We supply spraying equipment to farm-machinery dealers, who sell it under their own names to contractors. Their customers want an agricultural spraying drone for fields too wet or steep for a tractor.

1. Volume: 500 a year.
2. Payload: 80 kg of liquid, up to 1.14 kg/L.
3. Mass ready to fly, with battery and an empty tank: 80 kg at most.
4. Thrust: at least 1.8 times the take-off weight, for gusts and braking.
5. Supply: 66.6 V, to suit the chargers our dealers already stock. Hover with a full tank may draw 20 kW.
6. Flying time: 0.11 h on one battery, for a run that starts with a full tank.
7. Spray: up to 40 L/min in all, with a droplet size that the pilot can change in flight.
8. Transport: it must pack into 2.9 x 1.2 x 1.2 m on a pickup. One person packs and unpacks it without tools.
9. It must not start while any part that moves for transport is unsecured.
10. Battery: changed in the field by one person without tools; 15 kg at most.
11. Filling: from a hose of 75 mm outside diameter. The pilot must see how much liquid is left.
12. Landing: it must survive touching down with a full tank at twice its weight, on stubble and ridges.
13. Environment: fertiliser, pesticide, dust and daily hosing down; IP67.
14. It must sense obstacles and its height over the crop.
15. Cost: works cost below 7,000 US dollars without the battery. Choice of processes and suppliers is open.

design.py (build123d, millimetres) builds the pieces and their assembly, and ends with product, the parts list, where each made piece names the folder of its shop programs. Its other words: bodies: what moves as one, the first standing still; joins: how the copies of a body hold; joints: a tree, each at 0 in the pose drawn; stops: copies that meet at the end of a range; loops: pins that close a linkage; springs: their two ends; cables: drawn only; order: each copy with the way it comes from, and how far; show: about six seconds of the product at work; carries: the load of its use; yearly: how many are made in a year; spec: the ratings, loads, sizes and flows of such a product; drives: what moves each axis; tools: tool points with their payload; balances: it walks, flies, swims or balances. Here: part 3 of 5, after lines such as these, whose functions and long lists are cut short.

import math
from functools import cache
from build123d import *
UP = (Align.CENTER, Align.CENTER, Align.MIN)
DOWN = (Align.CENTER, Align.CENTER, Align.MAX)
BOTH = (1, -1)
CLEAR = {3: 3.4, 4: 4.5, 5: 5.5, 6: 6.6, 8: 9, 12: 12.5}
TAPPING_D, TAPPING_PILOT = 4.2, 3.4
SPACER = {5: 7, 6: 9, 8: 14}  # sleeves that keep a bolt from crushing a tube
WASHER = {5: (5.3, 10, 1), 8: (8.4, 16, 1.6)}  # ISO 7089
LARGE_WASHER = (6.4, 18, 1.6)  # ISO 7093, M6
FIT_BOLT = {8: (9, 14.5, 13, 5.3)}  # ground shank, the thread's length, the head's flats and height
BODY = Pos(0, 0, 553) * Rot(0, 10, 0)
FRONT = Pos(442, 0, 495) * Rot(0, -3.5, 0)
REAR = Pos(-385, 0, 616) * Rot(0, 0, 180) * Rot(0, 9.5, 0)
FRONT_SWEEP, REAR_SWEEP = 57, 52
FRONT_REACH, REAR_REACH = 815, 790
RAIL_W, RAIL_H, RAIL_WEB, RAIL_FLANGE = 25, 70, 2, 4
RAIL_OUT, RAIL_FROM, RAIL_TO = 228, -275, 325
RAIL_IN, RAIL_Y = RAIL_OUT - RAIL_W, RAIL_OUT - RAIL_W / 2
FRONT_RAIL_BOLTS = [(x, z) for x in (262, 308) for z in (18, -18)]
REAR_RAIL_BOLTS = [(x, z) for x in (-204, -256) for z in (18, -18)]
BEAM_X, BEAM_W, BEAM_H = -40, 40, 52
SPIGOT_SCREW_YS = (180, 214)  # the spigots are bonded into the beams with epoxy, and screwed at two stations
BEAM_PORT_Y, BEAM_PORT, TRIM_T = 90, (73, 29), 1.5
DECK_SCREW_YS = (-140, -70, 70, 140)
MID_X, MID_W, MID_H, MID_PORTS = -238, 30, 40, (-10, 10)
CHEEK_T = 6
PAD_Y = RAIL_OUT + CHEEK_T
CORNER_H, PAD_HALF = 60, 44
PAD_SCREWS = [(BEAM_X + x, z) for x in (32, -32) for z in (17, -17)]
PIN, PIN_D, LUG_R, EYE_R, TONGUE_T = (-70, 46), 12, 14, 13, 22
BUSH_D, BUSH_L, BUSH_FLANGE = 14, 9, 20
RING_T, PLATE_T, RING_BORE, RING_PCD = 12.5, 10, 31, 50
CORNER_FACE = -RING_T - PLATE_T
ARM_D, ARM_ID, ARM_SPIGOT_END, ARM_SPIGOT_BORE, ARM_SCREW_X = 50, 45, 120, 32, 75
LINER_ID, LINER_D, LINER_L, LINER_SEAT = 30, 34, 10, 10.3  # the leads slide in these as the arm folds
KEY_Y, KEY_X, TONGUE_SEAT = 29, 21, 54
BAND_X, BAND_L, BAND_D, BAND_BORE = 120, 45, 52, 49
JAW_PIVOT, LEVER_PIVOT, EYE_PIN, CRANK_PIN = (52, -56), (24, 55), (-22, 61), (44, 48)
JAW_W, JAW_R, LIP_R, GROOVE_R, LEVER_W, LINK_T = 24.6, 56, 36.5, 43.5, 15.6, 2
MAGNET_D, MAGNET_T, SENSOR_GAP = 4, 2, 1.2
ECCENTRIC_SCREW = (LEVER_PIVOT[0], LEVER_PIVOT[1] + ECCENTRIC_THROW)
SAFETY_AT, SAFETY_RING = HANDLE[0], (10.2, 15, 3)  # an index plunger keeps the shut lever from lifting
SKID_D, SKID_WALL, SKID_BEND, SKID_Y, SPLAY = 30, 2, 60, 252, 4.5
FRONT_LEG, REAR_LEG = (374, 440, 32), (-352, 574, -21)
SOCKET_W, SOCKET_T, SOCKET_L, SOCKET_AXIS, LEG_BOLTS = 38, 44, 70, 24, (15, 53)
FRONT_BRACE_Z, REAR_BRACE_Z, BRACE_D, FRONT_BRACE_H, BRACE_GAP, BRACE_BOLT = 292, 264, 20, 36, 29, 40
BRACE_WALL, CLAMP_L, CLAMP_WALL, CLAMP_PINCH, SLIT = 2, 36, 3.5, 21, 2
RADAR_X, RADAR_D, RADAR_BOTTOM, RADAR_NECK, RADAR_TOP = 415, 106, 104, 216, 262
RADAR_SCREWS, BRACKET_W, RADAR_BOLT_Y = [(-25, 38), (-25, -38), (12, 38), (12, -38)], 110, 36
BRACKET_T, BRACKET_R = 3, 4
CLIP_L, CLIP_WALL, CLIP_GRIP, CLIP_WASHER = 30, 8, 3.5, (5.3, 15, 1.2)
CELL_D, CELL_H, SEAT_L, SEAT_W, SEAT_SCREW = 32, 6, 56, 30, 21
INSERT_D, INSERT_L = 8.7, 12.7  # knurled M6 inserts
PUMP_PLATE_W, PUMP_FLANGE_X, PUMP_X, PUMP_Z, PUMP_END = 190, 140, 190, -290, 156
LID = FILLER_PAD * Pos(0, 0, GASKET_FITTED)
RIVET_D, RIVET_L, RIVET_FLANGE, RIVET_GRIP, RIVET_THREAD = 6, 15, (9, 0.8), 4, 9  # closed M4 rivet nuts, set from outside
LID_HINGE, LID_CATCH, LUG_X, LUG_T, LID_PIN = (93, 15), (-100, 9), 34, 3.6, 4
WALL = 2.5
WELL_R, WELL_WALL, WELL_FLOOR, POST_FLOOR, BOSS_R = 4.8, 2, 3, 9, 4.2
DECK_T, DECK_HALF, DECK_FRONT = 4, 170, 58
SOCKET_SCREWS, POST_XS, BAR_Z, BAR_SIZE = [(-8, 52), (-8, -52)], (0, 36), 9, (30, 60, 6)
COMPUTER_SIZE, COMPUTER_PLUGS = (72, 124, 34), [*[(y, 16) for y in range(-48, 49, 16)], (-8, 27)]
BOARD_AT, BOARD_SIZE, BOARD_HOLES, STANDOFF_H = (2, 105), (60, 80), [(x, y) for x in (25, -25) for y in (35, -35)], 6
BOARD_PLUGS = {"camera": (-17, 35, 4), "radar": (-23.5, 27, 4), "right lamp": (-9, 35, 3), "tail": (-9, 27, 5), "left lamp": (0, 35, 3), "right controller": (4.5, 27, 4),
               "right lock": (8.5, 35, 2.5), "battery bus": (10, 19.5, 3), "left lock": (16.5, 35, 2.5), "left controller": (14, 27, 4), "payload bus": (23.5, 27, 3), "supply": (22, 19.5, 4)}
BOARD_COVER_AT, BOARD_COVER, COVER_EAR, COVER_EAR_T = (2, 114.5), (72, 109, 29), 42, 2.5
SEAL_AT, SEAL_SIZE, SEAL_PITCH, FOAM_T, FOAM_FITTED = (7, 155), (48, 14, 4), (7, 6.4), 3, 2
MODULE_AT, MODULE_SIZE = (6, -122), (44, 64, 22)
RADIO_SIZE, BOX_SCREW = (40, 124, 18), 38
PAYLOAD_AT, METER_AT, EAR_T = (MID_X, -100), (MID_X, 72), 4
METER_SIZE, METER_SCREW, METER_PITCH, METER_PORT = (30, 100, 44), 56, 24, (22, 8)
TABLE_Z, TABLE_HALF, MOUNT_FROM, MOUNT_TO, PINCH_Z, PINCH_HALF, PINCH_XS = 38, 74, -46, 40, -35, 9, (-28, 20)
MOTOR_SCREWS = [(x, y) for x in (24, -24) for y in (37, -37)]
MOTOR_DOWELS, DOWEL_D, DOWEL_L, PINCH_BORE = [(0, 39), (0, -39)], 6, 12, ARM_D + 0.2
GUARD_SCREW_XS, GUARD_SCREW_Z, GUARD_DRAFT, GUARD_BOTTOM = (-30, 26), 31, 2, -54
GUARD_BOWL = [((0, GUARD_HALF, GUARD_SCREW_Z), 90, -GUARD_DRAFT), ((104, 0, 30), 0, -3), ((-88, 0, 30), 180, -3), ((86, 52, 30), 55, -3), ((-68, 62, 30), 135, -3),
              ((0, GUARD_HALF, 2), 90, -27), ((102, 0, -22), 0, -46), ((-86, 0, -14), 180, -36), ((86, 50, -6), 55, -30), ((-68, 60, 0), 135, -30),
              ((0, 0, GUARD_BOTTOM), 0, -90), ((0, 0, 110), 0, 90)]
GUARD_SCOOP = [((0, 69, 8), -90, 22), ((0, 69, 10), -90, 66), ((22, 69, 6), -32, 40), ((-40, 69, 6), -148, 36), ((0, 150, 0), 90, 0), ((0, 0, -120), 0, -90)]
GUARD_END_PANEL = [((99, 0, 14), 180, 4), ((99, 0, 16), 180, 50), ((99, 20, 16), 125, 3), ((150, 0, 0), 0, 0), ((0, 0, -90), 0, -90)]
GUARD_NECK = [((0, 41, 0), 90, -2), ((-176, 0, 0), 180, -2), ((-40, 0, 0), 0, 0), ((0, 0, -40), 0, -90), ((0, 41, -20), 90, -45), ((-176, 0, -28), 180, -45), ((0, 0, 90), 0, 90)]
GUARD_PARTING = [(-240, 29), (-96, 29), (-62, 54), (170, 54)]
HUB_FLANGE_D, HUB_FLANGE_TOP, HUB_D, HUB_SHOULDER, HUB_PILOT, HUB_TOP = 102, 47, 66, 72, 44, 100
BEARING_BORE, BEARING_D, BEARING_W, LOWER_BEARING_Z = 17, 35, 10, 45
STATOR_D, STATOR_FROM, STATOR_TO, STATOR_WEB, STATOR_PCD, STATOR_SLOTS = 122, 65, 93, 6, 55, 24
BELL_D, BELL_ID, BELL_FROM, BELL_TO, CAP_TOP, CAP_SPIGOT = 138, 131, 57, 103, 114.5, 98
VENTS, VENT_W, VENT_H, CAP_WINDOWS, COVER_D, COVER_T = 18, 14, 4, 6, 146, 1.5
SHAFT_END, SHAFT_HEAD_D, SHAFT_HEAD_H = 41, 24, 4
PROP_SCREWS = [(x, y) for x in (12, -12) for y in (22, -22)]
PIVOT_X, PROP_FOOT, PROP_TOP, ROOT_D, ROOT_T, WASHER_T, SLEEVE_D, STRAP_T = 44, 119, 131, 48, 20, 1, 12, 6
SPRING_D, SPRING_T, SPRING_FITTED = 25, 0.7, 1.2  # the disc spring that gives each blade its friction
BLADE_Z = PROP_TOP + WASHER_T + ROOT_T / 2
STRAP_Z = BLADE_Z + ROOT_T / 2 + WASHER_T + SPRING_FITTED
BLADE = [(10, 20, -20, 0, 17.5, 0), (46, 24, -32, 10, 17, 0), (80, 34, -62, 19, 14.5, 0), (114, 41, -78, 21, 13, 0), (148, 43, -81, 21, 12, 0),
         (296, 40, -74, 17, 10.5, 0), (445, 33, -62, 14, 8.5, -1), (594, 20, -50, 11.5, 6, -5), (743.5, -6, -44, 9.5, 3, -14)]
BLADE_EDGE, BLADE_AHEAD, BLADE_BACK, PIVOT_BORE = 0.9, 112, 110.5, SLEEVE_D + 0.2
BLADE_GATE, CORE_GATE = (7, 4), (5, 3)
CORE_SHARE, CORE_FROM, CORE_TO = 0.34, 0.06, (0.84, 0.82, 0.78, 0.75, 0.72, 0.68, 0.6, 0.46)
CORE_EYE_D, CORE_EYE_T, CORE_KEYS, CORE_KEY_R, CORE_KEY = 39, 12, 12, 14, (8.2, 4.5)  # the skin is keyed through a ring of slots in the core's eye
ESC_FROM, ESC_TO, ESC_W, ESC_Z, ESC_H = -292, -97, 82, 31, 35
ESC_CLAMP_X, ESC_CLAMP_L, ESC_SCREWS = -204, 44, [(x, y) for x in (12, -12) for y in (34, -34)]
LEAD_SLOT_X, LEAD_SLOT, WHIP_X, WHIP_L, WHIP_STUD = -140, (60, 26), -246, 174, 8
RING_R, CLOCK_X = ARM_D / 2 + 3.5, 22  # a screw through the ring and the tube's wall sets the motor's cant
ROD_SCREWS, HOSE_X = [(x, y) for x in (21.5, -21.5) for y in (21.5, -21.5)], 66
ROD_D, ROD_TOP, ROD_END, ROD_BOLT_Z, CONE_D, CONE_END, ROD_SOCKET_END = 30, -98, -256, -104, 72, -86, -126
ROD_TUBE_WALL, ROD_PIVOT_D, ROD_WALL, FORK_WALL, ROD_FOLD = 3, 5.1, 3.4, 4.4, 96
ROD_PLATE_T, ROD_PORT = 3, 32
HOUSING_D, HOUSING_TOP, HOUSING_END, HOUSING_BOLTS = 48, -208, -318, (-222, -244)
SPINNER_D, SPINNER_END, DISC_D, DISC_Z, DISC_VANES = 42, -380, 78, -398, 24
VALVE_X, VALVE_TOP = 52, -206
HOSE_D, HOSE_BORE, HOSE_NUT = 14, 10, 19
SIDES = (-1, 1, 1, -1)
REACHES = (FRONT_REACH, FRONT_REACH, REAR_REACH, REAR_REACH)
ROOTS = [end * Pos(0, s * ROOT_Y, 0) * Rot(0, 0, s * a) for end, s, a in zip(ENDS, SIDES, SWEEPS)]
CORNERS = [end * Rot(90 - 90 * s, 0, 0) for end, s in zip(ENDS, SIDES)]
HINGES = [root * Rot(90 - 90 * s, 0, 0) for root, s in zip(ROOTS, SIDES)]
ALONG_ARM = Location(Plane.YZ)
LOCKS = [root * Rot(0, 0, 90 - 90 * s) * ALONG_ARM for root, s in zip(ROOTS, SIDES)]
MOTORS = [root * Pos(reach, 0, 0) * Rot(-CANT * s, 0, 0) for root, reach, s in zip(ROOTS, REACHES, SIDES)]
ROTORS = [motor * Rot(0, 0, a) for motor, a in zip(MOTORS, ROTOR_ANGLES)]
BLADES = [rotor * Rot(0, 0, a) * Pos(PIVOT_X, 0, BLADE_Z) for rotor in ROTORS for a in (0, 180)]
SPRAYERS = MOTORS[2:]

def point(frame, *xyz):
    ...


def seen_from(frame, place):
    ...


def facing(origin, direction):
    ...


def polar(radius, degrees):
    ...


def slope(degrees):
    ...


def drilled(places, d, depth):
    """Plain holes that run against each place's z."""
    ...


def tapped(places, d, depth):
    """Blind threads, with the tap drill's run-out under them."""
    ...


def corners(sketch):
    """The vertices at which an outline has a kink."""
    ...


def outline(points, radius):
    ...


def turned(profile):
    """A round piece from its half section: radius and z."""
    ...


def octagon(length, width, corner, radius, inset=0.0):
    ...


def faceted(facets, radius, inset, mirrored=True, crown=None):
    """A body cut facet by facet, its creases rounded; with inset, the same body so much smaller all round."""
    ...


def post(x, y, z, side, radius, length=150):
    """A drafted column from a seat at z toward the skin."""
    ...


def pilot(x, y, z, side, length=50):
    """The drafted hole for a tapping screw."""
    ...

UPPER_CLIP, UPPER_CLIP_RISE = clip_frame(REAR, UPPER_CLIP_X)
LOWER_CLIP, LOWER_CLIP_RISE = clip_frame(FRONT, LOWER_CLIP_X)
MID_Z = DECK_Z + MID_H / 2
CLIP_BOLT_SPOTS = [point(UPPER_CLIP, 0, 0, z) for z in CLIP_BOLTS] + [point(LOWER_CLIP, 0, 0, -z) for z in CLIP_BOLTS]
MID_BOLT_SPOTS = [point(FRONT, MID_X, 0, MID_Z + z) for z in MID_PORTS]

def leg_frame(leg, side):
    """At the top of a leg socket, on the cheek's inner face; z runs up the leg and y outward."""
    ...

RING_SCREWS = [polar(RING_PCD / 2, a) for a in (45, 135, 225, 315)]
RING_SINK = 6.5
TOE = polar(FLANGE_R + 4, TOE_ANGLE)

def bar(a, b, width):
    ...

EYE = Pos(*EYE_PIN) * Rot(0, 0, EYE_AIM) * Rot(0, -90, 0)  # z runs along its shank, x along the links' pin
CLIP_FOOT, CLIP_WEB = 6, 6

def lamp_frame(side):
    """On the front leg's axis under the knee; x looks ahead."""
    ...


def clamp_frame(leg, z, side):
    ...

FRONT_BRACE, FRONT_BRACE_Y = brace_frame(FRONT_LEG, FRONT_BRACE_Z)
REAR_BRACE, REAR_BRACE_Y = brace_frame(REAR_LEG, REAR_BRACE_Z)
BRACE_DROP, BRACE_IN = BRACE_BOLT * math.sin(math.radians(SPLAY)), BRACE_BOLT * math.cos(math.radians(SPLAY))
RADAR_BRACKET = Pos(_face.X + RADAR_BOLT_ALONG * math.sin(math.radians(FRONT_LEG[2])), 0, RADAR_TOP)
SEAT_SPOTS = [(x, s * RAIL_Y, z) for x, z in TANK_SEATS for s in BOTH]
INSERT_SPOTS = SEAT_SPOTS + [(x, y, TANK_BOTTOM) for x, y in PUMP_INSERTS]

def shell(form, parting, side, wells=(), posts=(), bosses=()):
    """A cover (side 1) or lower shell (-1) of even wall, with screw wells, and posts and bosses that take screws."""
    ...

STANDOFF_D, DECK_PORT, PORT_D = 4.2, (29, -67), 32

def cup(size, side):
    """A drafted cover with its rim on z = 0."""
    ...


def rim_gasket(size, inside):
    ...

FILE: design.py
@cache
def make_board_cover():
    """Seals the hub board and its plugs against the deck; the ears' feet limit the gasket's squeeze."""
    with BuildPart() as cover:
        add(cup(BOARD_COVER, 1))
        for s in BOTH:
            with BuildSketch():
                SlotCenterToCenter(2 * COVER_EAR, 12)
                with Locations((s * (BOARD_COVER[0] / 2 - 1 + COVER_EAR / 2), 0)):
                    Rectangle(COVER_EAR, 12, mode=Mode.INTERSECT)
            extrude(amount=COVER_EAR_T)
            with Locations((s * COVER_EAR, 0, 0)):
                Cylinder(4, FOAM_FITTED, align=DOWN)
            drilled([(s * COVER_EAR, 0, COVER_EAR_T)], CLEAR[4], COVER_EAR_T + FOAM_FITTED)
    return cover.part


@cache
def make_board_gasket():
    return rim_gasket(BOARD_COVER, 4)


SEAL_HOLES = {name: (SEAL_PITCH[0] * (k // 2 - 2.5), SEAL_PITCH[1] * (0.5 - k % 2)) for k, name in enumerate(BOARD_PLUGS)}


@cache
def make_board_seal():
    long, wide, radius = SEAL_SIZE
    with BuildPart() as seal:
        for z, deep, lip in ((-2, 2, TRIM_T), (0, DECK_T, 0), (DECK_T, 2, TRIM_T)):
            with BuildSketch(Plane.XY.offset(z)):
                RectangleRounded(long + 2 * lip, wide + 2 * lip, radius + lip)
            extrude(amount=deep)
        for name, spot in SEAL_HOLES.items():
            drilled([(*spot, DECK_T + 2)], BOARD_PLUGS[name][2], DECK_T + 4)
    return seal.part


@cache
def make_deck_grommet():
    r = PORT_D / 2
    return turned([(r - 2, -2), (r + 3, -2), (r + 3, 0), (r, 0), (r, DECK_T), (r + 3, DECK_T), (r + 3, DECK_T + 2), (r - 2, DECK_T + 2), (r - 3, DECK_T + 1), (r - 3, -1)])


def sealed_box(size, ear, ribs):
    with BuildPart() as box:
        Box(*size, align=UP)
        fillet(box.edges().filter_by(Axis.Z), 4)
        with BuildSketch():
            SlotCenterToCenter(2 * ear, 12, rotation=90)
        extrude(amount=EAR_T)
        drilled([(0, s * ear, EAR_T) for s in BOTH], CLEAR[4], EAR_T)
        with Locations((0, 0, size[2])):
            with GridLocations(1, size[1] / (ribs + 1), 1, ribs):
                Box(size[0], 3, 6, mode=Mode.SUBTRACT)
    return box.part


@cache
def make_radio():
    return sealed_box(RADIO_SIZE, DECK_SCREW_YS[2], 11)


@cache
def make_flight_computer():
    with BuildPart() as case:
        add(sealed_box(COMPUTER_SIZE, DECK_SCREW_YS[2], 13))
        with Locations(*[facing((COMPUTER_SIZE[0] / 2, y, z), (1, 0, 0)) for y, z in COMPUTER_PLUGS]):
            Cylinder(5.5, 8, align=UP)
    return case.part


@cache
def make_payload_hub():
    return sealed_box((30, 64, 70), BOX_SCREW, 5)


@cache
def make_flow_meter():
    ports = [(0, METER_PITCH * (k - 1.5), METER_SIZE[2] + METER_PORT[1]) for k in range(4)]
    with BuildPart() as meter:
        add(sealed_box(METER_SIZE, METER_SCREW, 1))
        with Locations(*ports):
            Cylinder(METER_PORT[0] / 2, METER_PORT[1], align=DOWN)
        drilled(ports, HOSE_D, 2 * METER_PORT[1])
    return meter.part


@cache
def make_power_module():
    return sealed_box(MODULE_SIZE, BOX_SCREW, 5)


@cache
def make_hub_board():
    with BuildPart() as board:
        with BuildSketch():
            RectangleRounded(*BOARD_SIZE, 3)
        extrude(amount=1.6)
        drilled([(*p, 1.6) for p in BOARD_HOLES], 3.2, 1.6)
    return board.part


@cache
def make_lock_sensor():
    return turned([(0, 0), (2.5, 0), (2.5, -18), (0, -18)])


TIE_XS, TIE_DROP = (-50, 78), 25


@cache
def make_cable_tie():
    """Round the rail, with the hose and leads in its lower loop."""
    loop = lambda t: outline([(-RAIL_W / 2 - t, RAIL_H / 2 + t), (-RAIL_W / 2 - t, -RAIL_H / 2 - TIE_DROP - t), (RAIL_W / 2 + t, -RAIL_H / 2 - TIE_DROP - t), (RAIL_W / 2 + t, RAIL_H / 2 + t)], 2 + t)
    with BuildPart() as tie:
        extrude(Plane.YZ * loop(1.4), amount=3.8, both=True)
        extrude(Plane.YZ * loop(0), amount=3.8, both=True, mode=Mode.SUBTRACT)
    return tie.part


# ---------------------------------------------------------------- drive unit
def ring_section(top):
    """A ring round the arm tube, with a lug under it that becomes the two pinch ears."""
    with BuildSketch() as section:
        Circle(RING_R)
        add(outline(top, 1.5))
        with Locations((0, PINCH_Z - 7)):
            Rectangle(2 * PINCH_HALF, 20, align=(Align.CENTER, Align.MIN))
        Circle(PINCH_BORE / 2, mode=Mode.SUBTRACT)
        fillet(corners(section), 1)
    return section.sketch


def pinch(xs):
    Box(200, SLIT, ARM_D, align=DOWN, mode=Mode.SUBTRACT)
    drilled([facing((x, PINCH_HALF, PINCH_Z), (0, 1, 0)) for x in xs], CLEAR[5], PINCH_HALF)
    drilled([facing((x, PINCH_HALF, PINCH_Z), (0, 1, 0)) for x in xs], 5, 2 * PINCH_HALF)


TABLE_T = 8
_lip = lambda z: TABLE_HALF + (z - GUARD_SCREW_Z) * slope(GUARD_DRAFT)
_wing = [(_lip(TABLE_Z), TABLE_Z), (_lip(25), 25), (TABLE_HALF - 7, 25), (TABLE_HALF - 7, TABLE_Z - 4), (48, TABLE_Z - 4), (44, TABLE_Z - TABLE_T), (23, TABLE_Z - TABLE_T), (23, 10)]
MOUNT_TOP = _wing + [(-y, z) for y, z in reversed(_wing)]
ESC_CLAMP_TOP = [(ESC_W / 2, ESC_Z), (ESC_W / 2, ESC_Z - 4), (20, ESC_Z - 4), (20, 12), (-20, 12), (-20, ESC_Z - 4), (-ESC_W / 2, ESC_Z - 4), (-ESC_W / 2, ESC_Z)]
GUARD_SPOTS = [facing((x, s * TABLE_HALF, GUARD_SCREW_Z), (0, s, -slope(GUARD_DRAFT))) for x in GUARD_SCREW_XS for s in BOTH]


@cache
def make_motor_mount():
    with BuildPart() as mount:
        extrude(Plane.YZ.offset(MOUNT_FROM) * ring_section(MOUNT_TOP), amount=MOUNT_TO - MOUNT_FROM, dir=(1, 0, 0))
        pinch(PINCH_XS)
        drilled([(*p, TABLE_Z) for p in MOTOR_SCREWS], CLEAR[6], TABLE_T)
        drilled([(*p, TABLE_Z) for p in MOTOR_DOWELS], DOWEL_D, TABLE_T)
        drilled(GUARD_SPOTS, 4, 8)
        drilled([facing((CLOCK_X, s * RING_R, 0), (0, s, 0)) for s in BOTH], 4, RING_R)
    return mount.part


@cache
def make_controller_clamp():
    with BuildPart() as clamp:
        extrude(Plane.YZ * ring_section(ESC_CLAMP_TOP), amount=ESC_CLAMP_L / 2, both=True)
        pinch([0])
        drilled([(*p, ESC_Z) for p in ESC_SCREWS], CLEAR[4], 4)
    return clamp.part


@cache
def make_speed_controller():
    """Potted in a finned case."""
    with BuildPart() as case:
        with BuildSketch(Plane.XY.offset(ESC_Z)):
            with Locations(((ESC_FROM + ESC_TO) / 2, 0)):
                RectangleRounded(ESC_TO - ESC_FROM, ESC_W, 7)
        extrude(amount=ESC_H)
        chamfer(case.edges().group_by(Axis.Z)[-1], 4)
        with BuildSketch(Plane.YZ) as fin:
            with Locations((0, ESC_Z + 7)):
                Rectangle(ESC_W + 2, ESC_H, align=(Align.CENTER, Align.MIN))
                Rectangle(ESC_W - 12, ESC_H - 17, align=(Align.CENTER, Align.MIN), mode=Mode.SUBTRACT)
        gap = extrude(amount=4, mode=Mode.PRIVATE)
        with Locations(*[(ESC_FROM + 26 + 8 * k, 0, 0) for k in range(19) if k != 7]):
            add(gap, mode=Mode.SUBTRACT)
        drilled([facing((ESC_CLAMP_X + x, y, ESC_Z), (0, 0, -1)) for x, y in ESC_SCREWS], 4, 6.5)
    return case.part


@cache
def guard_form(inset):
    scoop = faceted(GUARD_SCOOP, 6, -inset, False)
    with BuildPart() as guard:
        add(faceted(GUARD_BOWL, 14, inset))
        add([scoop, scoop.mirror(Plane.XZ), faceted(GUARD_END_PANEL, 6, -inset)], mode=Mode.SUBTRACT)
        add(faceted(GUARD_NECK, 8, inset))
    return guard.part


@cache
def guard_notch():
    with BuildPart() as notch:
        with BuildSketch(Plane.YZ.offset(-250)):
            Circle(ARM_D / 2 + 0.8)
            with BuildLine():
                Polyline((ARM_D / 2 + 0.8, 0), (ARM_D / 2 + 2, 60), (-ARM_D / 2 - 2, 60), (-ARM_D / 2 - 0.8, 0), close=True)
            make_face()
        extrude(amount=85)
    return notch.part


@cache
def guard_moulding():
    with BuildPart() as guard:
        add(shell(guard_form, GUARD_PARTING, -1))
        add(guard_notch(), mode=Mode.SUBTRACT)
        floor = GUARD_BOTTOM + WALL + 0.5
        drilled([(*p, floor) for p in ROD_SCREWS], CLEAR[4], 4)
        drilled([(0, 0, floor)], ROD_PORT, 4)
        with BuildSketch(Plane.XY.offset(floor + 30)):
            add(bar((HOSE_X, 0), (HOSE_X + 18, 0), HOSE_D + 4))  # the hose swings up here as the rod folds
        extrude(amount=-34, mode=Mode.SUBTRACT)
    return guard.part


@cache
def make_motor_guard():
    with BuildPart() as guard:
        add(guard_moulding())
        drilled([p * Pos(0, 0, WALL + 1) for p in GUARD_SPOTS], CLEAR[4], WALL + 2)
    return guard.part


_seat = BEARING_D / 2 - 0.01  # N7
HUB_PROFILE = [(_seat + 0.5, TABLE_Z), (HUB_FLANGE_D / 2 - 0.5, TABLE_Z), (HUB_FLANGE_D / 2, TABLE_Z + 0.5), (HUB_FLANGE_D / 2, HUB_FLANGE_TOP - 0.5), (HUB_FLANGE_D / 2 - 0.5, HUB_FLANGE_TOP),
               (HUB_D / 2, HUB_FLANGE_TOP), (HUB_D / 2, HUB_SHOULDER), (HUB_PILOT / 2 - 0.02, HUB_SHOULDER), (HUB_PILOT / 2 - 0.02, HUB_TOP - 0.5), (HUB_PILOT / 2 - 0.52, HUB_TOP), (_seat + 0.5, HUB_TOP),
               (_seat, HUB_TOP - 0.5), (_seat, HUB_TOP - BEARING_W), (_seat - 2.5, HUB_TOP - BEARING_W), (_seat - 2.5, LOWER_BEARING_Z + BEARING_W), (_seat, LOWER_BEARING_Z + BEARING_W), (_seat, TABLE_Z + 0.5)]
STATOR_SCREWS = [polar(STATOR_PCD / 2, a) for a in (0, 90, 180, 270)]


@cache
def make_stator_hub():
    with BuildPart() as hub:
        add(turned(HUB_PROFILE))
        drilled([(*p, HUB_FLANGE_TOP) for p in MOTOR_SCREWS], 6, HUB_FLANGE_TOP - TABLE_Z)
        drilled([(*p, HUB_FLANGE_TOP) for p in MOTOR_DOWELS], DOWEL_D + 0.1, HUB_FLANGE_TOP - TABLE_Z)
        tapped([(*p, HUB_SHOULDER) for p in STATOR_SCREWS], 5, 12)
    return hub.part

@cache
def make_stator():
    with BuildPart() as stator:
        with BuildSketch(Plane.XY.offset(STATOR_FROM)):
            Circle(STATOR_D / 2)
            with PolarLocations(STATOR_D / 2, STATOR_SLOTS):
                Rectangle(6, 3, mode=Mode.SUBTRACT)
            Circle(38, mode=Mode.SUBTRACT)
        extrude(amount=STATOR_TO - STATOR_FROM)
        with BuildSketch(Plane.XY.offset(STATOR_FROM - 5)):
            with PolarLocations(49.5, STATOR_SLOTS, start_angle=180 / STATOR_SLOTS):
                Rectangle(15, 9.5)  # the coils' ends
        extrude(amount=STATOR_TO - STATOR_FROM + 10)
        add(turned([(HUB_PILOT / 2, HUB_SHOULDER), (39, HUB_SHOULDER), (39, HUB_SHOULDER + STATOR_WEB), (HUB_PILOT / 2, HUB_SHOULDER + STATOR_WEB)]))
        drilled([(*p, HUB_SHOULDER + STATOR_WEB) for p in STATOR_SCREWS], CLEAR[5], STATOR_WEB)
    return stator.part


@cache
def make_magnet_ring():
    with BuildPart() as ring:
        add(turned([(BELL_ID / 2, BELL_FROM), (BELL_D / 2, BELL_FROM), (BELL_D / 2, BELL_TO), (BELL_ID / 2, BELL_TO)]))
        with BuildSketch(Plane.XY.offset(STATOR_FROM)):
            with PolarLocations(STATOR_D / 2 + 0.7, 28):
                Rectangle(4.4, 11, align=(Align.MIN, Align.CENTER))
        extrude(amount=STATOR_TO - STATOR_FROM)
    return ring.part


CAP_WEB, CAP_RIM, CAP_HUB_R, CAP_BOSS_R, CAP_LIP, WINDOW_R, WINDOW_D = 107, 4, 33, 11, 3, 47.5, 24
CAP_FIT = BELL_ID / 2 - 0.03  # bonded into the magnet ring: a press fit would let go in the cold
CAP_PROFILE = [(BEARING_BORE / 2, HUB_TOP), (CAP_BOSS_R, HUB_TOP), (CAP_BOSS_R, BELL_TO), (BELL_ID / 2 - CAP_LIP, BELL_TO), (BELL_ID / 2 - CAP_LIP, CAP_SPIGOT), (CAP_FIT - 0.5, CAP_SPIGOT),
               (CAP_FIT, CAP_SPIGOT + 1), (CAP_FIT, BELL_TO), (BELL_D / 2, BELL_TO), (BELL_D / 2, CAP_TOP), (BELL_D / 2 - CAP_RIM, CAP_TOP), (BELL_D / 2 - CAP_RIM, CAP_WEB), (CAP_HUB_R, CAP_WEB), (CAP_HUB_R, CAP_TOP),
               (BEARING_BORE / 2, CAP_TOP)]


@cache
def make_bell_cap():
    """Air comes up through its windows and is flung out of the vents in its rim."""
    with BuildPart() as cap:
        add(turned(CAP_PROFILE))
        with Locations((0, 0, CAP_TOP - VENT_H)):
            with PolarLocations(BELL_D / 2 - 2, VENTS):
                Box(10, VENT_W, VENT_H, align=UP, mode=Mode.SUBTRACT)
        drilled([(*polar(WINDOW_R, 360 / CAP_WINDOWS * k), CAP_WEB) for k in range(CAP_WINDOWS)], WINDOW_D, CAP_WEB - BELL_TO)
        drilled([(*p, CAP_TOP) for p in PROP_SCREWS], 6, CAP_TOP - BELL_TO)
    return cap.part


@cache
def make_cooling_cover():
    with BuildPart() as cover:
        Cylinder(COVER_D / 2, COVER_T, align=UP)
        drilled([(0, 0, COVER_T)], SHAFT_HEAD_D + 0.4, COVER_T)
        drilled([(*p, COVER_T) for p in PROP_SCREWS], CLEAR[6], COVER_T)
    return cover.part


CLIP_GROOVE, CLIP_SLOT, CIRCLIP_T = 16.2, 1.1, 1  # DIN 471, 17 mm
_r, _top = BEARING_BORE / 2, CAP_TOP + SHAFT_HEAD_H
SHAFT_PROFILE = [(0, SHAFT_END), (_r - 0.6, SHAFT_END), (_r, SHAFT_END + 0.6), (_r, LOWER_BEARING_Z - CLIP_SLOT), (CLIP_GROOVE / 2, LOWER_BEARING_Z - CLIP_SLOT), (CLIP_GROOVE / 2, LOWER_BEARING_Z), (_r, LOWER_BEARING_Z),
                 (_r, HUB_TOP), (_r + 0.02, HUB_TOP + 0.5), (_r + 0.02, CAP_TOP), (SHAFT_HEAD_D / 2 - 0.02, CAP_TOP), (SHAFT_HEAD_D / 2 - 0.02, _top - 0.5), (SHAFT_HEAD_D / 2 - 0.52, _top), (0, _top)]


@cache
def make_motor_shaft():
    return turned(SHAFT_PROFILE)


@cache
def make_prop_hub():
    foot = CAP_TOP + COVER_T
    with BuildPart() as hub:
        with BuildSketch(Plane.XY.offset(PROP_FOOT)) as flat:
            SlotCenterToCenter(2 * PIVOT_X, 32)
            RectangleRounded(40, 60, 8)
            fillet(corners(flat), 6)
        extrude(amount=PROP_TOP - PROP_FOOT)
        with BuildSketch(Plane.XY.offset(foot)):
            RectangleRounded(40, 60, 8)
        extrude(amount=PROP_FOOT - foot)
        drilled([(0, 0, PROP_TOP)], SHAFT_HEAD_D, PROP_TOP - foot)
        drilled([(*p, PROP_TOP) for p in PROP_SCREWS], CLEAR[6], PROP_TOP - foot)
        drilled([(s * PIVOT_X, 0, PROP_TOP) for s in BOTH], 8, PROP_TOP - PROP_FOOT)
    return hub.part


@cache
def make_prop_strap():
    with BuildPart() as strap:
        with BuildSketch() as flat:
            SlotCenterToCenter(2 * PIVOT_X, 22)
            with Locations((PIVOT_X, 0), (-PIVOT_X, 0)):
                Circle(17)
            fillet(corners(flat), 20)
            SlotOverall(44, 9, mode=Mode.SUBTRACT)
        extrude(amount=STRAP_T)
        drilled([(s * PIVOT_X, 0, STRAP_T) for s in BOTH], 8.4, STRAP_T)
    return strap.part


def aerofoil(row, hand):
    """A cambered section: its back, its blunt trailing edge and its face."""
    x, lead, trail, pitch, thick, rise = row
    chord, fine = lead - trail, min(x / 90, 1)
    camber = 0.04 * fine * chord
    at = lambda t, h: (x, hand * (lead - chord * t), rise + (lead - chord * t) * slope(pitch) + h)
    back, face = [Edge.make_bezier(at(0, 0), at(0, s * (0.45 + 0.4 * fine) * thick), at(0.4 - 0.15 * fine, 1.4 * camber + s * 0.62 * thick),
                                   at(1 - 0.3 * fine, (0.5 + 0.25 * fine) * camber + s * (0.5 - 0.4 * fine) * thick), at(1, s * BLADE_EDGE / 2)) for s in BOTH]
    return back, Edge.make_line(back @ 1, face @ 1), face


def gate_pad(radius, size):
    with BuildPart() as pad:
        with Locations((-radius - 0.2, 0, 0)):
            Box(1.4, *size, align=(Align.MIN, Align.CENTER, Align.CENTER))
    return pad.part


def core_section(row, reach, hand):
    """The middle layer of a section, with a wedge at each end."""
    back, _, face = aerofoil((*row[:4], CORE_SHARE * row[4], row[5]), hand)
    nose, tail = [(back @ t + face @ t) / 2 for t in (CORE_FROM - 0.02, reach + 0.03)]
    back, face = back.trim(CORE_FROM, reach), face.trim(CORE_FROM, reach)
    return Wire([Edge.make_line(nose, back @ 0), back, Edge.make_line(back @ 1, tail), Edge.make_line(tail, face @ 1), face, Edge.make_line(face @ 0, nose)])


@cache
def core_form(hand):
    r, half, sections = CORE_EYE_D / 2, CORE_EYE_T / 2, [core_section(row, reach, hand) for row, reach in zip(BLADE, CORE_TO)]
    with BuildPart() as core:
        add([Solid.make_loft(sections[:5]), Solid.make_loft(sections[4:])])
        add(turned([(0, half), (r - 0.2, half), (r, 0), (r - 0.2, -half), (0, -half)]))
        add(gate_pad(r, CORE_GATE))
        with BuildSketch():
            with PolarLocations(CORE_KEY_R, CORE_KEYS):
                SlotOverall(*CORE_KEY)
        extrude(amount=half + 1, both=True, taper=-0.6, mode=Mode.SUBTRACT)
    return core.part


def blade_core(hand):
    with BuildPart() as core:
        add(core_form(hand))
        drilled([(0, 0, ROOT_T / 2)], PIVOT_BORE, ROOT_T)
    return core.part


@cache
def blade_form(hand):
    """Its root is solid: at full speed it bears 9 kN and 50 N m with 35 MPa."""
    with BuildPart() as piece:
        for rows in (BLADE[:5], BLADE[4:]):
            add(Solid.make_loft([Wire(aerofoil(row, hand)) for row in rows]))
        add(turned([(0, ROOT_T / 2), (ROOT_D / 2 - 1.5, ROOT_T / 2), (ROOT_D / 2 - 0.3, ROOT_T / 2 - 1.2), (ROOT_D / 2, 0), (ROOT_D / 2 - 0.3, 1.2 - ROOT_T / 2), (ROOT_D / 2 - 1.5, -ROOT_T / 2), (0, -ROOT_T / 2)]))
        add(gate_pad(ROOT_D / 2, BLADE_GATE))
        drilled([(0, 0, ROOT_T / 2)], PIVOT_BORE, ROOT_T)
    return piece.part


def blade(hand):
    with BuildPart() as skin:
        add(blade_form(hand))
        add(core_form(hand), mode=Mode.SUBTRACT)
    return skin.part


@cache
def make_ccw_blade_core():
    return blade_core(1)


@cache
def make_cw_blade_core():
    return blade_core(-1)


@cache
def make_ccw_blade():
    return blade(1)


@cache
def make_cw_blade():
    return blade(-1)


# ---------------------------------------------------------------- atomizer
ROD_SEAT = ROD_D / 2 + FORK_WALL + 0.4
FORK_ROWS = [(CONE_END + ROD_WALL, 0.55, 6), (ROD_BOLT_Z - 2, 0.35, 5.5), (ROD_BOLT_Z - 12, 0.17, 1), (ROD_SOCKET_END, 0.07, 0.4)]  # z, play, and room for the rod's end to swing back


def fork_body(wall):
    return loft([Plane.XY.offset(z) * bar((-back, 0), (0, 0), ROD_D + 2 * (wall + play)) for z, play, back in FORK_ROWS], ruled=True, mode=Mode.PRIVATE)


def cone_body(wall):
    return turned([(0, GUARD_BOTTOM), (CONE_D / 2 - wall, GUARD_BOTTOM), (CONE_D / 2 - wall - 0.5, GUARD_BOTTOM - 15 + wall / 3), (ROD_D / 2 + 10.5 - wall / 2, CONE_END + wall), (0, CONE_END + wall)])


@cache
def fork_mouth():
    with BuildPart() as mouth:
        with BuildSketch(Plane.XY.offset(CONE_END)):
            with Locations((1, 0)):
                Rectangle(ROD_D, ROD_D + 0.2, align=(Align.MIN, Align.CENTER))
        extrude(amount=ROD_SOCKET_END - 1 - CONE_END, taper=-0.6)
    return mouth.part


@cache
def rod_mount_moulding():
    """A cone with a fork under it: the rod folds out of the fork's open side, and the bolt sets its friction."""
    with BuildPart() as mount:
        add([cone_body(0), fork_body(FORK_WALL)])
        add([cone_body(ROD_WALL), fork_body(0), fork_mouth()], mode=Mode.SUBTRACT)
        for x, y in ROD_SCREWS:
            add(post(x, y, GUARD_BOTTOM, -1, BOSS_R - 0.2, 30) & cone_body(ROD_WALL / 2))
            add(pilot(x, y, GUARD_BOTTOM, -1) & cone_body(ROD_WALL - 0.5), mode=Mode.SUBTRACT)
    return mount.part


@cache
def make_rod_mount():
    with BuildPart() as mount:
        add(rod_mount_moulding())
        drilled([facing((0, ROD_D, ROD_BOLT_Z), (0, 1, 0))], ROD_PIVOT_D, 2 * ROD_D)
    return mount.part


@cache
def make_rod_plate():
    """Spreads a knock on the rod over the guard's floor."""
    with BuildPart() as plate:
        extrude(octagon(98, 76, 17, 5), amount=ROD_PLATE_T, dir=(0, 0, 1))
        drilled([(*p, ROD_PLATE_T) for p in ROD_SCREWS], CLEAR[4], ROD_PLATE_T)
        drilled([(0, 0, ROD_PLATE_T)], ROD_PORT + 4, ROD_PLATE_T)
    return plate.part


@cache
def make_drop_rod():
    with BuildPart() as rod:
        add(turned([(ROD_D / 2, ROD_TOP), (ROD_D / 2, ROD_END), (ROD_D / 2 - ROD_TUBE_WALL, ROD_END), (ROD_D / 2 - ROD_TUBE_WALL, ROD_TOP)]))
        drilled([facing((0, ROD_D, ROD_BOLT_Z), (0, 1, 0))], ROD_PIVOT_D, 2 * ROD_D)
        drilled([facing((ROD_D, 0, z), (1, 0, 0)) for z in HOUSING_BOLTS], CLEAR[4], 2 * ROD_D)
    return rod.part


SPINNER_THREAD, HOUSING_BORE = 24, 22
HOUSING_PROFILE = [(ROD_D / 2 + 0.6, HOUSING_TOP), (HOUSING_D / 2 - 5, HOUSING_TOP), (HOUSING_D / 2, HOUSING_TOP - 6), (HOUSING_D / 2, HOUSING_END + 30), (SPINNER_D / 2, HOUSING_END + 24), (SPINNER_D / 2, HOUSING_END),
                   (SPINNER_THREAD / 2, HOUSING_END), (SPINNER_THREAD / 2, HOUSING_END + 16), (HOUSING_BORE / 2, HOUSING_END + 16), (HOUSING_BORE / 2, ROD_END), (ROD_D / 2 + 0.1, ROD_END), (ROD_D / 2 + 0.1, HOUSING_TOP - 0.5)]
HOUSING_PORT_Z = -276


@cache
def make_atomizer_housing():
    with BuildPart() as housing:
        add(turned(HOUSING_PROFILE))
        drilled([facing((ROD_D, 0, z), (1, 0, 0)) for z in HOUSING_BOLTS], CLEAR[4], 2 * ROD_D)
        drilled([facing((ROD_D, 0, HOUSING_PORT_Z), (1, 0, 0))], 12, 2 * ROD_D)
    return housing.part


@cache
def make_atomizer_driver():
    with BuildPart() as driver:
        with Locations((-HOUSING_D / 2 - 3, 0, -257)):
            Box(20, 36, 92)
        chamfer(driver.edges().group_by(Axis.X)[0], 5)
        Cylinder(HOUSING_D / 2, 800, mode=Mode.SUBTRACT)
        drilled([facing((-HOUSING_D, 0, z), (-1, 0, 0)) for z in HOUSING_BOLTS], CLEAR[4], HOUSING_D)
    return driver.part


@cache
def make_spray_valve():
    """A solenoid valve on a saddle, with the pipe that feeds the disc."""
    with BuildPart() as valve:
        with Locations((VALVE_X, 0, 0)):
            add(turned([(0, VALVE_TOP), (11, VALVE_TOP), (11, -222), (9, -226), (9, -244), (12, -246), (12, -262), (7.5, -266), (7.5, -366), (0, -366)]))
        with Locations((VALVE_X / 2 + 8, 0, sum(HOUSING_BOLTS) / 2)):
            Box(26, 14, 34)
        with Locations(facing((VALVE_X + 10, 0, -356), (-1, 0, -0.72))):
            Cylinder(5, 44, align=UP)
        Cylinder(HOUSING_D / 2, 640, mode=Mode.SUBTRACT)
        drilled([facing((HOUSING_D / 2 - 2, 0, z), (-1, 0, 0)) for z in HOUSING_BOLTS], 4, 14)
    return valve.part


DISC_SHAFT, SPINNER_LEADS = 8, HOUSING_END + 22


@cache
def make_atomizer_motor():
    r = SPINNER_D / 2
    return turned([(0, SPINNER_LEADS), (4, SPINNER_LEADS), (4, HOUSING_END + 12), (SPINNER_THREAD / 2, HOUSING_END + 12), (SPINNER_THREAD / 2, HOUSING_END), (r, HOUSING_END), (r, SPINNER_END + 4), (r - 4, SPINNER_END), (DISC_SHAFT / 2 + 0.05, SPINNER_END),
                   (DISC_SHAFT / 2 + 0.05, SPINNER_END + 12), (15, SPINNER_END + 12), (15, HOUSING_END - 10), (0, HOUSING_END - 10)])


DISC_HUB_TOP, DISC_FLAT = DISC_Z + 11, 3


@cache
def make_atomizer_rotor():
    with BuildPart() as rotor:
        add(turned([(0, HOUSING_END - 10.2), (14.5, HOUSING_END - 10.2), (14.5, SPINNER_END + 12.2), (DISC_SHAFT / 2, SPINNER_END + 12.2), (DISC_SHAFT / 2, DISC_Z + 2.5), (0, DISC_Z + 2.5)]))
        with Locations((DISC_FLAT, 0, DISC_HUB_TOP)):
            Box(4, 10, 20, align=(Align.MIN, Align.CENTER, Align.MAX), mode=Mode.SUBTRACT)
        drilled([facing((0, 0, DISC_Z + 2.5), (0, 0, -1))], 4, 10)
    return rotor.part


@cache
def make_spray_disc():
    """Its vanes fling the liquid off as droplets."""
    r = DISC_D / 2
    with BuildPart() as disc:
        add(turned([(CLEAR[4] / 2, DISC_Z), (r, DISC_Z), (r, DISC_Z + 2.5), (7, DISC_Z + 2.5), (6.8, DISC_HUB_TOP), (CLEAR[4] / 2, DISC_HUB_TOP)]))
        with BuildSketch(Plane.XY.offset(DISC_Z + 2.5)):
            with PolarLocations(r - 8.5, DISC_VANES):
                Rectangle(15, 1.4)
        extrude(amount=3, taper=2)
        with BuildSketch(Plane.XY.offset(DISC_Z + 2.5)):
            Circle(DISC_SHAFT / 2 + 0.05)
            with Locations((DISC_FLAT + 0.05, 0)):
                Rectangle(4, 10, align=(Align.MIN, Align.CENTER), mode=Mode.SUBTRACT)
        extrude(amount=10, taper=-0.5, mode=Mode.SUBTRACT)
    return disc.part


# ---------------------------------------------------------------- standard parts
def hex_socket(across_flats, top, depth):
    with BuildSketch(Plane.XY.offset(top)) as socket:
        RegularPolygon(across_flats / 2, 6, major_radius=False)
    extrude(socket.sketch, amount=-depth, mode=Mode.SUBTRACT)


@cache
def make_cap_screw(d, length):
    head, key = {3: (5.5, 2.5), 4: (7, 3), 5: (8.5, 4), 6: (10, 5), 8: (13, 6)}[d]
    with BuildPart() as screw:
        add(turned([(0, -length), (d / 2 - 0.4, -length), (d / 2, 0.4 - length), (d / 2, 0), (head / 2, 0), (head / 2, 0.9 * d), (0.45 * head, d), (0, d)]))
        hex_socket(key, d, 0.55 * d)
    return screw.part


@cache
def make_button_screw(d, length):
    with BuildPart() as screw:
        add(turned([(0, -length), (d / 2 - 0.4, -length), (d / 2, 0.4 - length), (d / 2, 0), (head := {3: 5.7, 4: 7.6, 5: 9.5, 6: 10.5, 8: 14}[d] / 2, 0), (head, 0.08 * d), (0.9 * head, 0.22 * d), (0.45 * head, 0.55 * d), (0, 0.55 * d)]))
        hex_socket({3: 2, 4: 2.5, 5: 3, 6: 4, 8: 5}[d], 0.55 * d, 0.33 * d)
    return screw.part


@cache
def make_fit_bolt(d, length):
    """Its ground shank fills a reamed hole."""
    shank, tail, flats, high = FIT_BOLT[d]
    r = shank / 2 - 0.015
    with BuildPart() as bolt:
        with BuildSketch():
            RegularPolygon(flats / 2, 6, major_radius=False)
        extrude(amount=high)
        add(turned([(0, -length), (d / 2 - 0.4, -length), (d / 2, 0.4 - length), (d / 2, tail - length), (r, tail - length), (r, 1), (0, 1)]))
    return bolt.part


@cache
def make_tapping_screw(length):
    r = TAPPING_D / 2
    return turned([(0, -length), (0.4, -length), (r, 3.4 - length), (r, 0), (4, 0), (4, 2), (2.6, 3.5), (0, 3.5)])


SHOULDER = {6: (5, 9.5, 10, 4.5, 3), 12: (10, 16, 18, 9, 6)}  # ISO 7379: thread, its length, head, its height, key


@cache
def make_shoulder_screw(d, length):
    thread, tail, head, high, key = SHOULDER[d]
    with BuildPart() as screw:
        add(turned([(0, -tail), (thread / 2, -tail), (thread / 2, 0), (d / 2 - 0.015, 0), (d / 2 - 0.015, length), (head / 2, length), (head / 2, length + high - 0.5), (head / 2 - 0.5, length + high), (0, length + high)]))
        hex_socket(key, length + high, 0.6 * high)
    return screw.part


@cache
def make_nut(d, thin=False):
    """Nylon-insert nuts, and thin nuts."""
    flats, high, total = ({5: (8, 2.5, 2.5), 12: (18, 6, 6)} if thin else {5: (8, 4.7, 6.2), 6: (10, 5.2, 7), 8: (13, 6.8, 9.2), 10: (16, 8.4, 11.4)})[d]
    with BuildPart() as nut:
        with BuildSketch():
            RegularPolygon(flats / 2, 6, major_radius=False)
        extrude(amount=high)
        Cylinder(0.45 * flats, total, align=UP)
        drilled([(0, 0, total)], d, total)
    return nut.part


@cache
def make_ring(bore, outside, high):
    return turned([(bore / 2, 0), (outside / 2, 0), (outside / 2, high), (bore / 2, high)])


def make_spacer(d, length):
    return make_ring(d + 0.3, SPACER[d], length)


@cache
def make_rail_dowel():
    r, bore = SPACER[8] / 2 + 0.01, FIT_BOLT[8][0] / 2
    return turned([(bore, 0), (r - 0.5, 0), (r, 0.5), (r, RAIL_W - 0.5), (r - 0.5, RAIL_W), (bore, RAIL_W)])


@cache
def make_friction_spring():
    """As fitted; its free height is 1.6, so it presses with 480 N."""
    bore = SLEEVE_D / 2 + 0.1
    return turned([(SPRING_D / 2, 0), (SPRING_D / 2, SPRING_T), (bore, SPRING_FITTED), (bore, SPRING_FITTED - SPRING_T)])


@cache
def make_hinge_bush():
    return turned([(PIN_D / 2 + 0.02, 1), (BUSH_FLANGE / 2 - 1, 1), (BUSH_FLANGE / 2, 0.4), (BUSH_FLANGE / 2, 0), (BUSH_D / 2, 0), (BUSH_D / 2, 1 - BUSH_L), (PIN_D / 2 + 0.02, 1 - BUSH_L)])


@cache
def make_circlip():
    inner, lug, back, gap, wide = CLIP_GROOVE / 2, 3.8, 2.3, 3.3, 3.4
    with BuildPart() as ring:
        with BuildSketch():
            with Locations((0, 0.2 * back)):
                Circle(inner + 0.8 * back)
            with Locations(*[(s * (gap + wide) / 2, -0.6 * inner) for s in BOTH]):
                Rectangle(wide, inner + lug, align=(Align.CENTER, Align.MAX))
            Circle(inner + lug, mode=Mode.INTERSECT)
            Circle(inner, mode=Mode.SUBTRACT)
            Rectangle(gap, inner + 2 * lug, align=(Align.CENTER, Align.MAX), mode=Mode.SUBTRACT)
            with Locations(*[(s * (gap + wide) / 2, -inner - 1.5) for s in BOTH]):
                Circle(0.85, mode=Mode.SUBTRACT)
        extrude(amount=CIRCLIP_T)
    return ring.part


@cache
def make_dowel(d, length):
    return turned([(0, 0), (d / 2 - 0.4, 0), (d / 2, 0.4), (d / 2, length - 0.4), (d / 2 - 0.4, length), (0, length)])


@cache
def make_rivet_nut():
    """Without the bulb that setting raises inside the tank"""
    flange, thick = RIVET_FLANGE
    with BuildPart() as nut:
        add(turned([(0, -RIVET_L), (RIVET_D / 2 - 0.5, -RIVET_L), (RIVET_D / 2, 0.5 - RIVET_L), (RIVET_D / 2, 0), (flange / 2, 0), (flange / 2, thick), (0, thick)]))
        drilled([(0, 0, thick)], CLEAR[4], thick + RIVET_GRIP)
        drilled([(0, 0, -RIVET_GRIP)], 4, RIVET_THREAD)
    return nut.part


@cache
def make_insert():
    return turned([(3, 0), (INSERT_D / 2, 0), (INSERT_D / 2, -INSERT_L), (3, -INSERT_L)])


# ---------------------------------------------------------------- where each copy goes
FLIP = Rot(180, 0, 0)
ARMS = range(4)
LEGS = [leg_frame(leg, s) for s in (-1, 1) for leg in (FRONT_LEG, REAR_LEG)]
CLAMPS = [clamp_frame(leg, z, s) for s in (-1, 1) for leg, z in ((FRONT_LEG, FRONT_BRACE_Z), (REAR_LEG, REAR_BRACE_Z))]
BRACES = [frame * Pos(0, 0, -BRACE_DROP) for frame in (FRONT_BRACE, REAR_BRACE)]
RADAR = Pos(RADAR_X, 0, 0)
BEAMS = [FRONT * Pos(BEAM_X, 0, 0), REAR * Pos(BEAM_X, 0, 0) * Rot(0, 0, 180)]
PUMPS = [BODY * Pos(PUMP_X, 0, PUMP_Z) * Rot(-90 * s, 0, 0) for s in (-1, 1)]
CATCH = LID * Pos(0, *LID_CATCH) * Rot(90, 0, 0)


def each(frames, spots):
    return [frame * (spot if isinstance(spot, Location) else Pos(*spot)) for frame in frames for spot in spots]


def under(x, y, z):
    return Pos(x, y, z) * FLIP


def sideways(frame, spots, y, inward=False):
    """On both sides of the aircraft, facing out or in."""
    return [frame * facing((p.X, s * y, p.Z), (0, -s if inward else s, 0)) for s in (-1, 1) for p in (seen_from(frame, q) for q in spots)]


def on_lock(spots, x, flipped=False):
    """Along each arm, x outward of its flanges."""
    return [lock * Pos(*p) * Rot(0, 90 - 90 * s, 0) * Pos(0, 0, x) * Rot(180 * flipped, 0, 0) for lock, s in zip(LOCKS, SIDES) for p in spots]


def clip_places(frame, up):
    return [frame * Location(Plane((0, s * RAIL_OUT, 0), x_dir=(0, s, 0), z_dir=(s * up, 0, 0))) for s in BOTH]


RAIL_BOLT_SPOTS = [point(BODY, x, 0, z) for x, z in FRONT_RAIL_BOLTS + REAR_RAIL_BOLTS]
PINS = [root * Pos(PIN[0], s * PIN[1], 0) for root, s in zip(ROOTS, SIDES)]
LINK_X = LEVER_W / 2 + 0.1
SAFETIES = on_lock([SAFETY_AT], CORNER_FACE - SAFETY_RING[2], True)
BARS = [FRONT * Pos(x, 0, BAR_Z) for x in POST_XS]  # plus and minus
PLACES = {
    "Side rail": each([BODY], [(0, -RAIL_Y, 0), (0, RAIL_Y, 0)]),
    "Cross beam": BEAMS,
    "Mid beam": [FRONT * Pos(MID_X, 0, MID_Z)],
    "Port grommet": [beam * Pos(BEAM_W / 2, s * BEAM_PORT_Y, 0) * ALONG_ARM for beam in BEAMS for s in BOTH],
    "Front cheek": each([FRONT], [Pos(0, y, 0) * Rot(90, 0, 0) for y in (-RAIL_OUT, PAD_Y)]),
    "Rear cheek": each([REAR], [Pos(0, y, 0) * Rot(90, 0, 0) for y in (PAD_Y, -RAIL_OUT)]),
    "Front corner": CORNERS[:2],
    "Rear corner": CORNERS[2:],
    "Pad screw": each(CORNERS, [facing((x, RAIL_OUT, z), (0, -1, 0)) for x, z in PAD_SCREWS]),
    "Spigot screw": each(CORNERS, [facing((BEAM_X, y, s * BEAM_H / 2), (0, 0, s)) for y in SPIGOT_SCREW_YS for s in BOTH]),
    "Rail dowel": sideways(BODY, RAIL_BOLT_SPOTS, RAIL_IN),
    "Rail spacer": sideways(BODY, MID_BOLT_SPOTS, RAIL_IN),
    "Rail bolt": sideways(BODY, RAIL_BOLT_SPOTS, PAD_Y),
    "Rail washer": sideways(BODY, RAIL_BOLT_SPOTS, RAIL_IN, True),
    "Rail nut": sideways(BODY, RAIL_BOLT_SPOTS, RAIL_IN - WASHER[8][2], True),
    "Mid beam screw": sideways(BODY, MID_BOLT_SPOTS, RAIL_OUT),
    "Upper clip": clip_places(UPPER_CLIP, 1),
    "Lower clip": clip_places(LOWER_CLIP, -1),
    "Clip spacer": sideways(BODY, CLIP_BOLT_SPOTS, RAIL_IN),
    "Clip washer": sideways(BODY, CLIP_BOLT_SPOTS, RAIL_OUT + CLIP_FOOT),
    "Clip bolt": sideways(BODY, CLIP_BOLT_SPOTS, RAIL_OUT + CLIP_FOOT + CLIP_WASHER[2]),
    "Clip nut washer": sideways(BODY, CLIP_BOLT_SPOTS, RAIL_IN, True),
    "Clip nut": sideways(BODY, CLIP_BOLT_SPOTS, RAIL_IN - WASHER[5][2], True),
    "Cable tie": each([BODY], [(x, s * RAIL_Y, 0) for x in TIE_XS for s in BOTH]),
    "Lock plate": [lock * Pos(0, 0, CORNER_FACE if s > 0 else RING_T) for lock, s in zip(LOCKS, SIDES)],
    "Flange ring": each(HINGES, [ALONG_ARM]),
    "Ring screw": each(HINGES, [ALONG_ARM * Pos(*p, -RING_SINK) for p in RING_SCREWS]),
    "Lock sensor": on_lock([TOE], -LEVER_W / 2 - SENSOR_GAP),
    "Sensor nut": on_lock([TOE], CORNER_FACE, True),
    "Safety ring": on_lock([SAFETY_AT], CORNER_FACE, True),
    "Safety body": SAFETIES,
    "Safety pin": SAFETIES,
    "Lock jaw": LOCKS,
    "Link eye": each(LOCKS, [EYE]),
    "Lock lever": LOCKS,
    "Lock link": each(LOCKS, [(0, 0, LINK_X), (0, 0, -LINK_X - LINK_T)]),
    "Jaw magnet": on_lock([TOE], -LEVER_W / 2),
    "Jaw pivot": on_lock([JAW_PIVOT], CORNER_FACE),
    "Pivot nut": on_lock([JAW_PIVOT], CORNER_FACE, True),
    "Lock eccentric": on_lock([LEVER_PIVOT], -RING_T),
    "Eccentric washer": on_lock([ECCENTRIC_SCREW], CORNER_FACE, True),
    "Eccentric screw": on_lock([ECCENTRIC_SCREW], CORNER_FACE - LARGE_WASHER[2], True),
    "Link pin": on_lock([EYE_PIN, CRANK_PIN], -10),
    "Link nut": on_lock([EYE_PIN, CRANK_PIN], -10, True),
    "Hinge pin": each(PINS, [(0, 0, -CORNER_H / 2)]),
    "Hinge nut": each(PINS, [under(0, 0, -CORNER_H / 2)]),
    "Hinge bush": each(PINS, [(0, 0, TONGUE_T / 2), under(0, 0, -TONGUE_T / 2)]),
    "Hinge tongue": HINGES,
    "Tongue screw": each(HINGES, [facing((KEY_X, TONGUE_SEAT, 0), (0, 1, 0))]),
    "Arm socket": each(HINGES, [ALONG_ARM]),
    "Cable liner": each(HINGES, [ALONG_ARM * Pos(0, 0, -LINER_SEAT), ALONG_ARM * under(0, 0, LINER_SEAT)]),
    "Front tube": ROOTS[:2],
    "Rear tube": ROOTS[2:],
    "Tube screw": each(ROOTS, [(ARM_SCREW_X, 0, ARM_D / 2), under(ARM_SCREW_X, 0, -ARM_D / 2)]),
    "Arm band": each(ROOTS, [ALONG_ARM * Pos(0, 0, BAND_X)]),
    "Slot grommet": [root * Pos(reach + LEAD_SLOT_X, 0, 0) for root, reach in zip(ROOTS, REACHES)],
    "Link antenna": [root * Pos(REAR_REACH + WHIP_X, 0, -ARM_D / 2) * Rot(0, 0, -s * REAR_SWEEP) * FLIP for root, s in zip(ROOTS[2:], SIDES[2:])],
    "Controller clamp": each(MOTORS, [(ESC_CLAMP_X, 0, 0)]),
    "Speed controller": MOTORS,
    "Controller screw": each(MOTORS, [under(ESC_CLAMP_X + x, y, ESC_Z - 4) for x, y in ESC_SCREWS]),
    "Motor mount": MOTORS,
    "Motor dowel": each(MOTORS, [(*p, TABLE_Z - TABLE_T + 1) for p in MOTOR_DOWELS]),
    "Pinch screw": each(MOTORS, [facing((x, PINCH_HALF, PINCH_Z), (0, 1, 0)) for x in (*PINCH_XS, ESC_CLAMP_X)]),
    "Clocking screw": [motor * facing((CLOCK_X, s * RING_R, 0), (0, s, 0)) for motor, s in zip(MOTORS, SIDES)],
    "Motor guard": MOTORS,
    "Guard screw": each(MOTORS, [p * Pos(0, 0, WALL) for p in GUARD_SPOTS]),
    "Stator hub": MOTORS,
    "Motor screw": each(MOTORS, [under(*p, TABLE_Z - TABLE_T) for p in MOTOR_SCREWS]),
    "Stator": MOTORS,
    "Stator screw": each(MOTORS, [(*p, HUB_SHOULDER + STATOR_WEB) for p in STATOR_SCREWS]),
    "Bearing outer ring": each(MOTORS, [(0, 0, LOWER_BEARING_Z), (0, 0, HUB_TOP - BEARING_W)]),
    "Bearing inner ring": each(ROTORS, [(0, 0, LOWER_BEARING_Z), (0, 0, HUB_TOP - BEARING_W)]),
    "Motor shaft": ROTORS,
    "Shaft circlip": each(ROTORS, [(0, 0, LOWER_BEARING_Z - CIRCLIP_T)]),
    "Bell cap": ROTORS,
    "Magnet ring": ROTORS,
    "Cooling cover": each(ROTORS, [(0, 0, CAP_TOP)]),
    "Propeller hub": ROTORS,
    "Hub screw": each(ROTORS, [(*p, PROP_TOP) for p in PROP_SCREWS]),
    "Propeller strap": each(ROTORS, [(0, 0, STRAP_Z)]),
    "Blade sleeve": each(BLADES, [(0, 0, PROP_TOP - BLADE_Z)]),
    "Blade washer": each(BLADES, [(0, 0, PROP_TOP - BLADE_Z), (0, 0, ROOT_T / 2)]),
    "Friction spring": each(BLADES, [(0, 0, ROOT_T / 2 + WASHER_T)]),
    "Blade bolt": each(BLADES, [(0, 0, STRAP_Z + STRAP_T - BLADE_Z)]),
    "CCW blade": BLADES[:2] + BLADES[6:],
    "CW blade": BLADES[2:6],
    "CCW blade core": BLADES[:2] + BLADES[6:],
    "CW blade core": BLADES[2:6],
    "Rod mount": SPRAYERS,
    "Rod plate": each(SPRAYERS, [(0, 0, GUARD_BOTTOM + WALL)]),
    "Rod screw": each(SPRAYERS, [(*p, GUARD_BOTTOM + WALL + ROD_PLATE_T) for p in ROD_SCREWS]),
    "Drop rod": SPRAYERS,
    "Rod bolt": each(SPRAYERS, [facing((0, ROD_SEAT, ROD_BOLT_Z), (0, 1, 0))]),
    "Rod nut": each(SPRAYERS, [facing((0, -ROD_SEAT, ROD_BOLT_Z), (0, -1, 0))]),
    "Atomizer housing": SPRAYERS,
    "Atomizer driver": SPRAYERS,
    "Spray valve": SPRAYERS,
    "Valve screw": each(SPRAYERS, [facing((-HOUSING_D / 2 - 13, 0, z), (-1, 0, 0)) for z in HOUSING_BOLTS]),
    "Atomizer motor": SPRAYERS,
    "Atomizer rotor": SPRAYERS,
    "Spray disc": SPRAYERS,
    "Disc screw": each(SPRAYERS, [under(0, 0, DISC_Z)]),
    "Right skid": [Location()],
    "Left skid": [Location()],
    "Leg socket": LEGS,
    "Leg bolt": each(LEGS, [facing((0, CHEEK_T, -z), (0, 1, 0)) for z in LEG_BOLTS]),
    "Leg nut": each(LEGS, [facing((0, -SOCKET_T, -z), (0, -1, 0)) for z in LEG_BOLTS]),
    "Brace clamp": CLAMPS,
    "Clamp screw": each(CLAMPS, [facing((BRACE_D / 2 + CLAMP_WALL, -CLAMP_PINCH, 0), (1, 0, 0))]),
    "Front brace": BRACES[:1],
    "Rear brace": BRACES[1:],
    "Brace bolt": each(CLAMPS, [facing((BRACE_D / 2 + CLAMP_WALL, -BRACE_BOLT, 0), (1, 0, 0))]),
    "Brace nut": each(CLAMPS, [facing((-BRACE_D / 2 - CLAMP_WALL, -BRACE_BOLT, 0), (-1, 0, 0))]),
    "Radar bracket": [RADAR_BRACKET],
    "Radar": [RADAR],

    "Radar screw": each([RADAR], [(*p, RADAR_TOP + BRACKET_T) for p in RADAR_SCREWS]),
    "Brace spacer": [BRACES[k] * facing((-BRACE_D / 2, s * y, 0), (1, 0, 0)) for k, y in ((0, RADAR_BOLT_Y), (0, FRONT_BRACE_Y - BRACE_IN), (1, REAR_BRACE_Y - BRACE_IN)) for s in BOTH],
    "Radar bolt": each(BRACES[:1], [facing((BRACE_D / 2, s * RADAR_BOLT_Y, 0), (1, 0, 0)) for s in BOTH]),
    "Radar nut": each(BRACES[:1], [facing((-BRACE_D / 2 - BRACKET_T, s * RADAR_BOLT_Y, 0), (-1, 0, 0)) for s in BOTH]),
    "Leg lamp": [lamp_frame(s) for s in (-1, 1)],
    "Lamp spacer": each([lamp_frame(s) for s in (-1, 1)], [facing((-SKID_D / 2, 0, 0), (1, 0, 0))]),
    "Lamp screw": each([lamp_frame(s) for s in (-1, 1)], [facing((-SKID_D / 2, 0, 0), (-1, 0, 0))]),
    "Tank": [BODY],
    "Tank insert": each([BODY], [under(*p) for p in INSERT_SPOTS]),
    "Tank seat": each([BODY], [(x, y, RAIL_H / 2) for x, y, _ in SEAT_SPOTS[:2]]),
    "Seat screw": each([BODY], [(x + s * SEAT_SCREW, y, RAIL_H / 2 + 6) for x, y, _ in SEAT_SPOTS[:2] for s in BOTH]),
    "Load cell": each([BODY], [(x, y, z - CELL_H) for x, y, z in SEAT_SPOTS]),
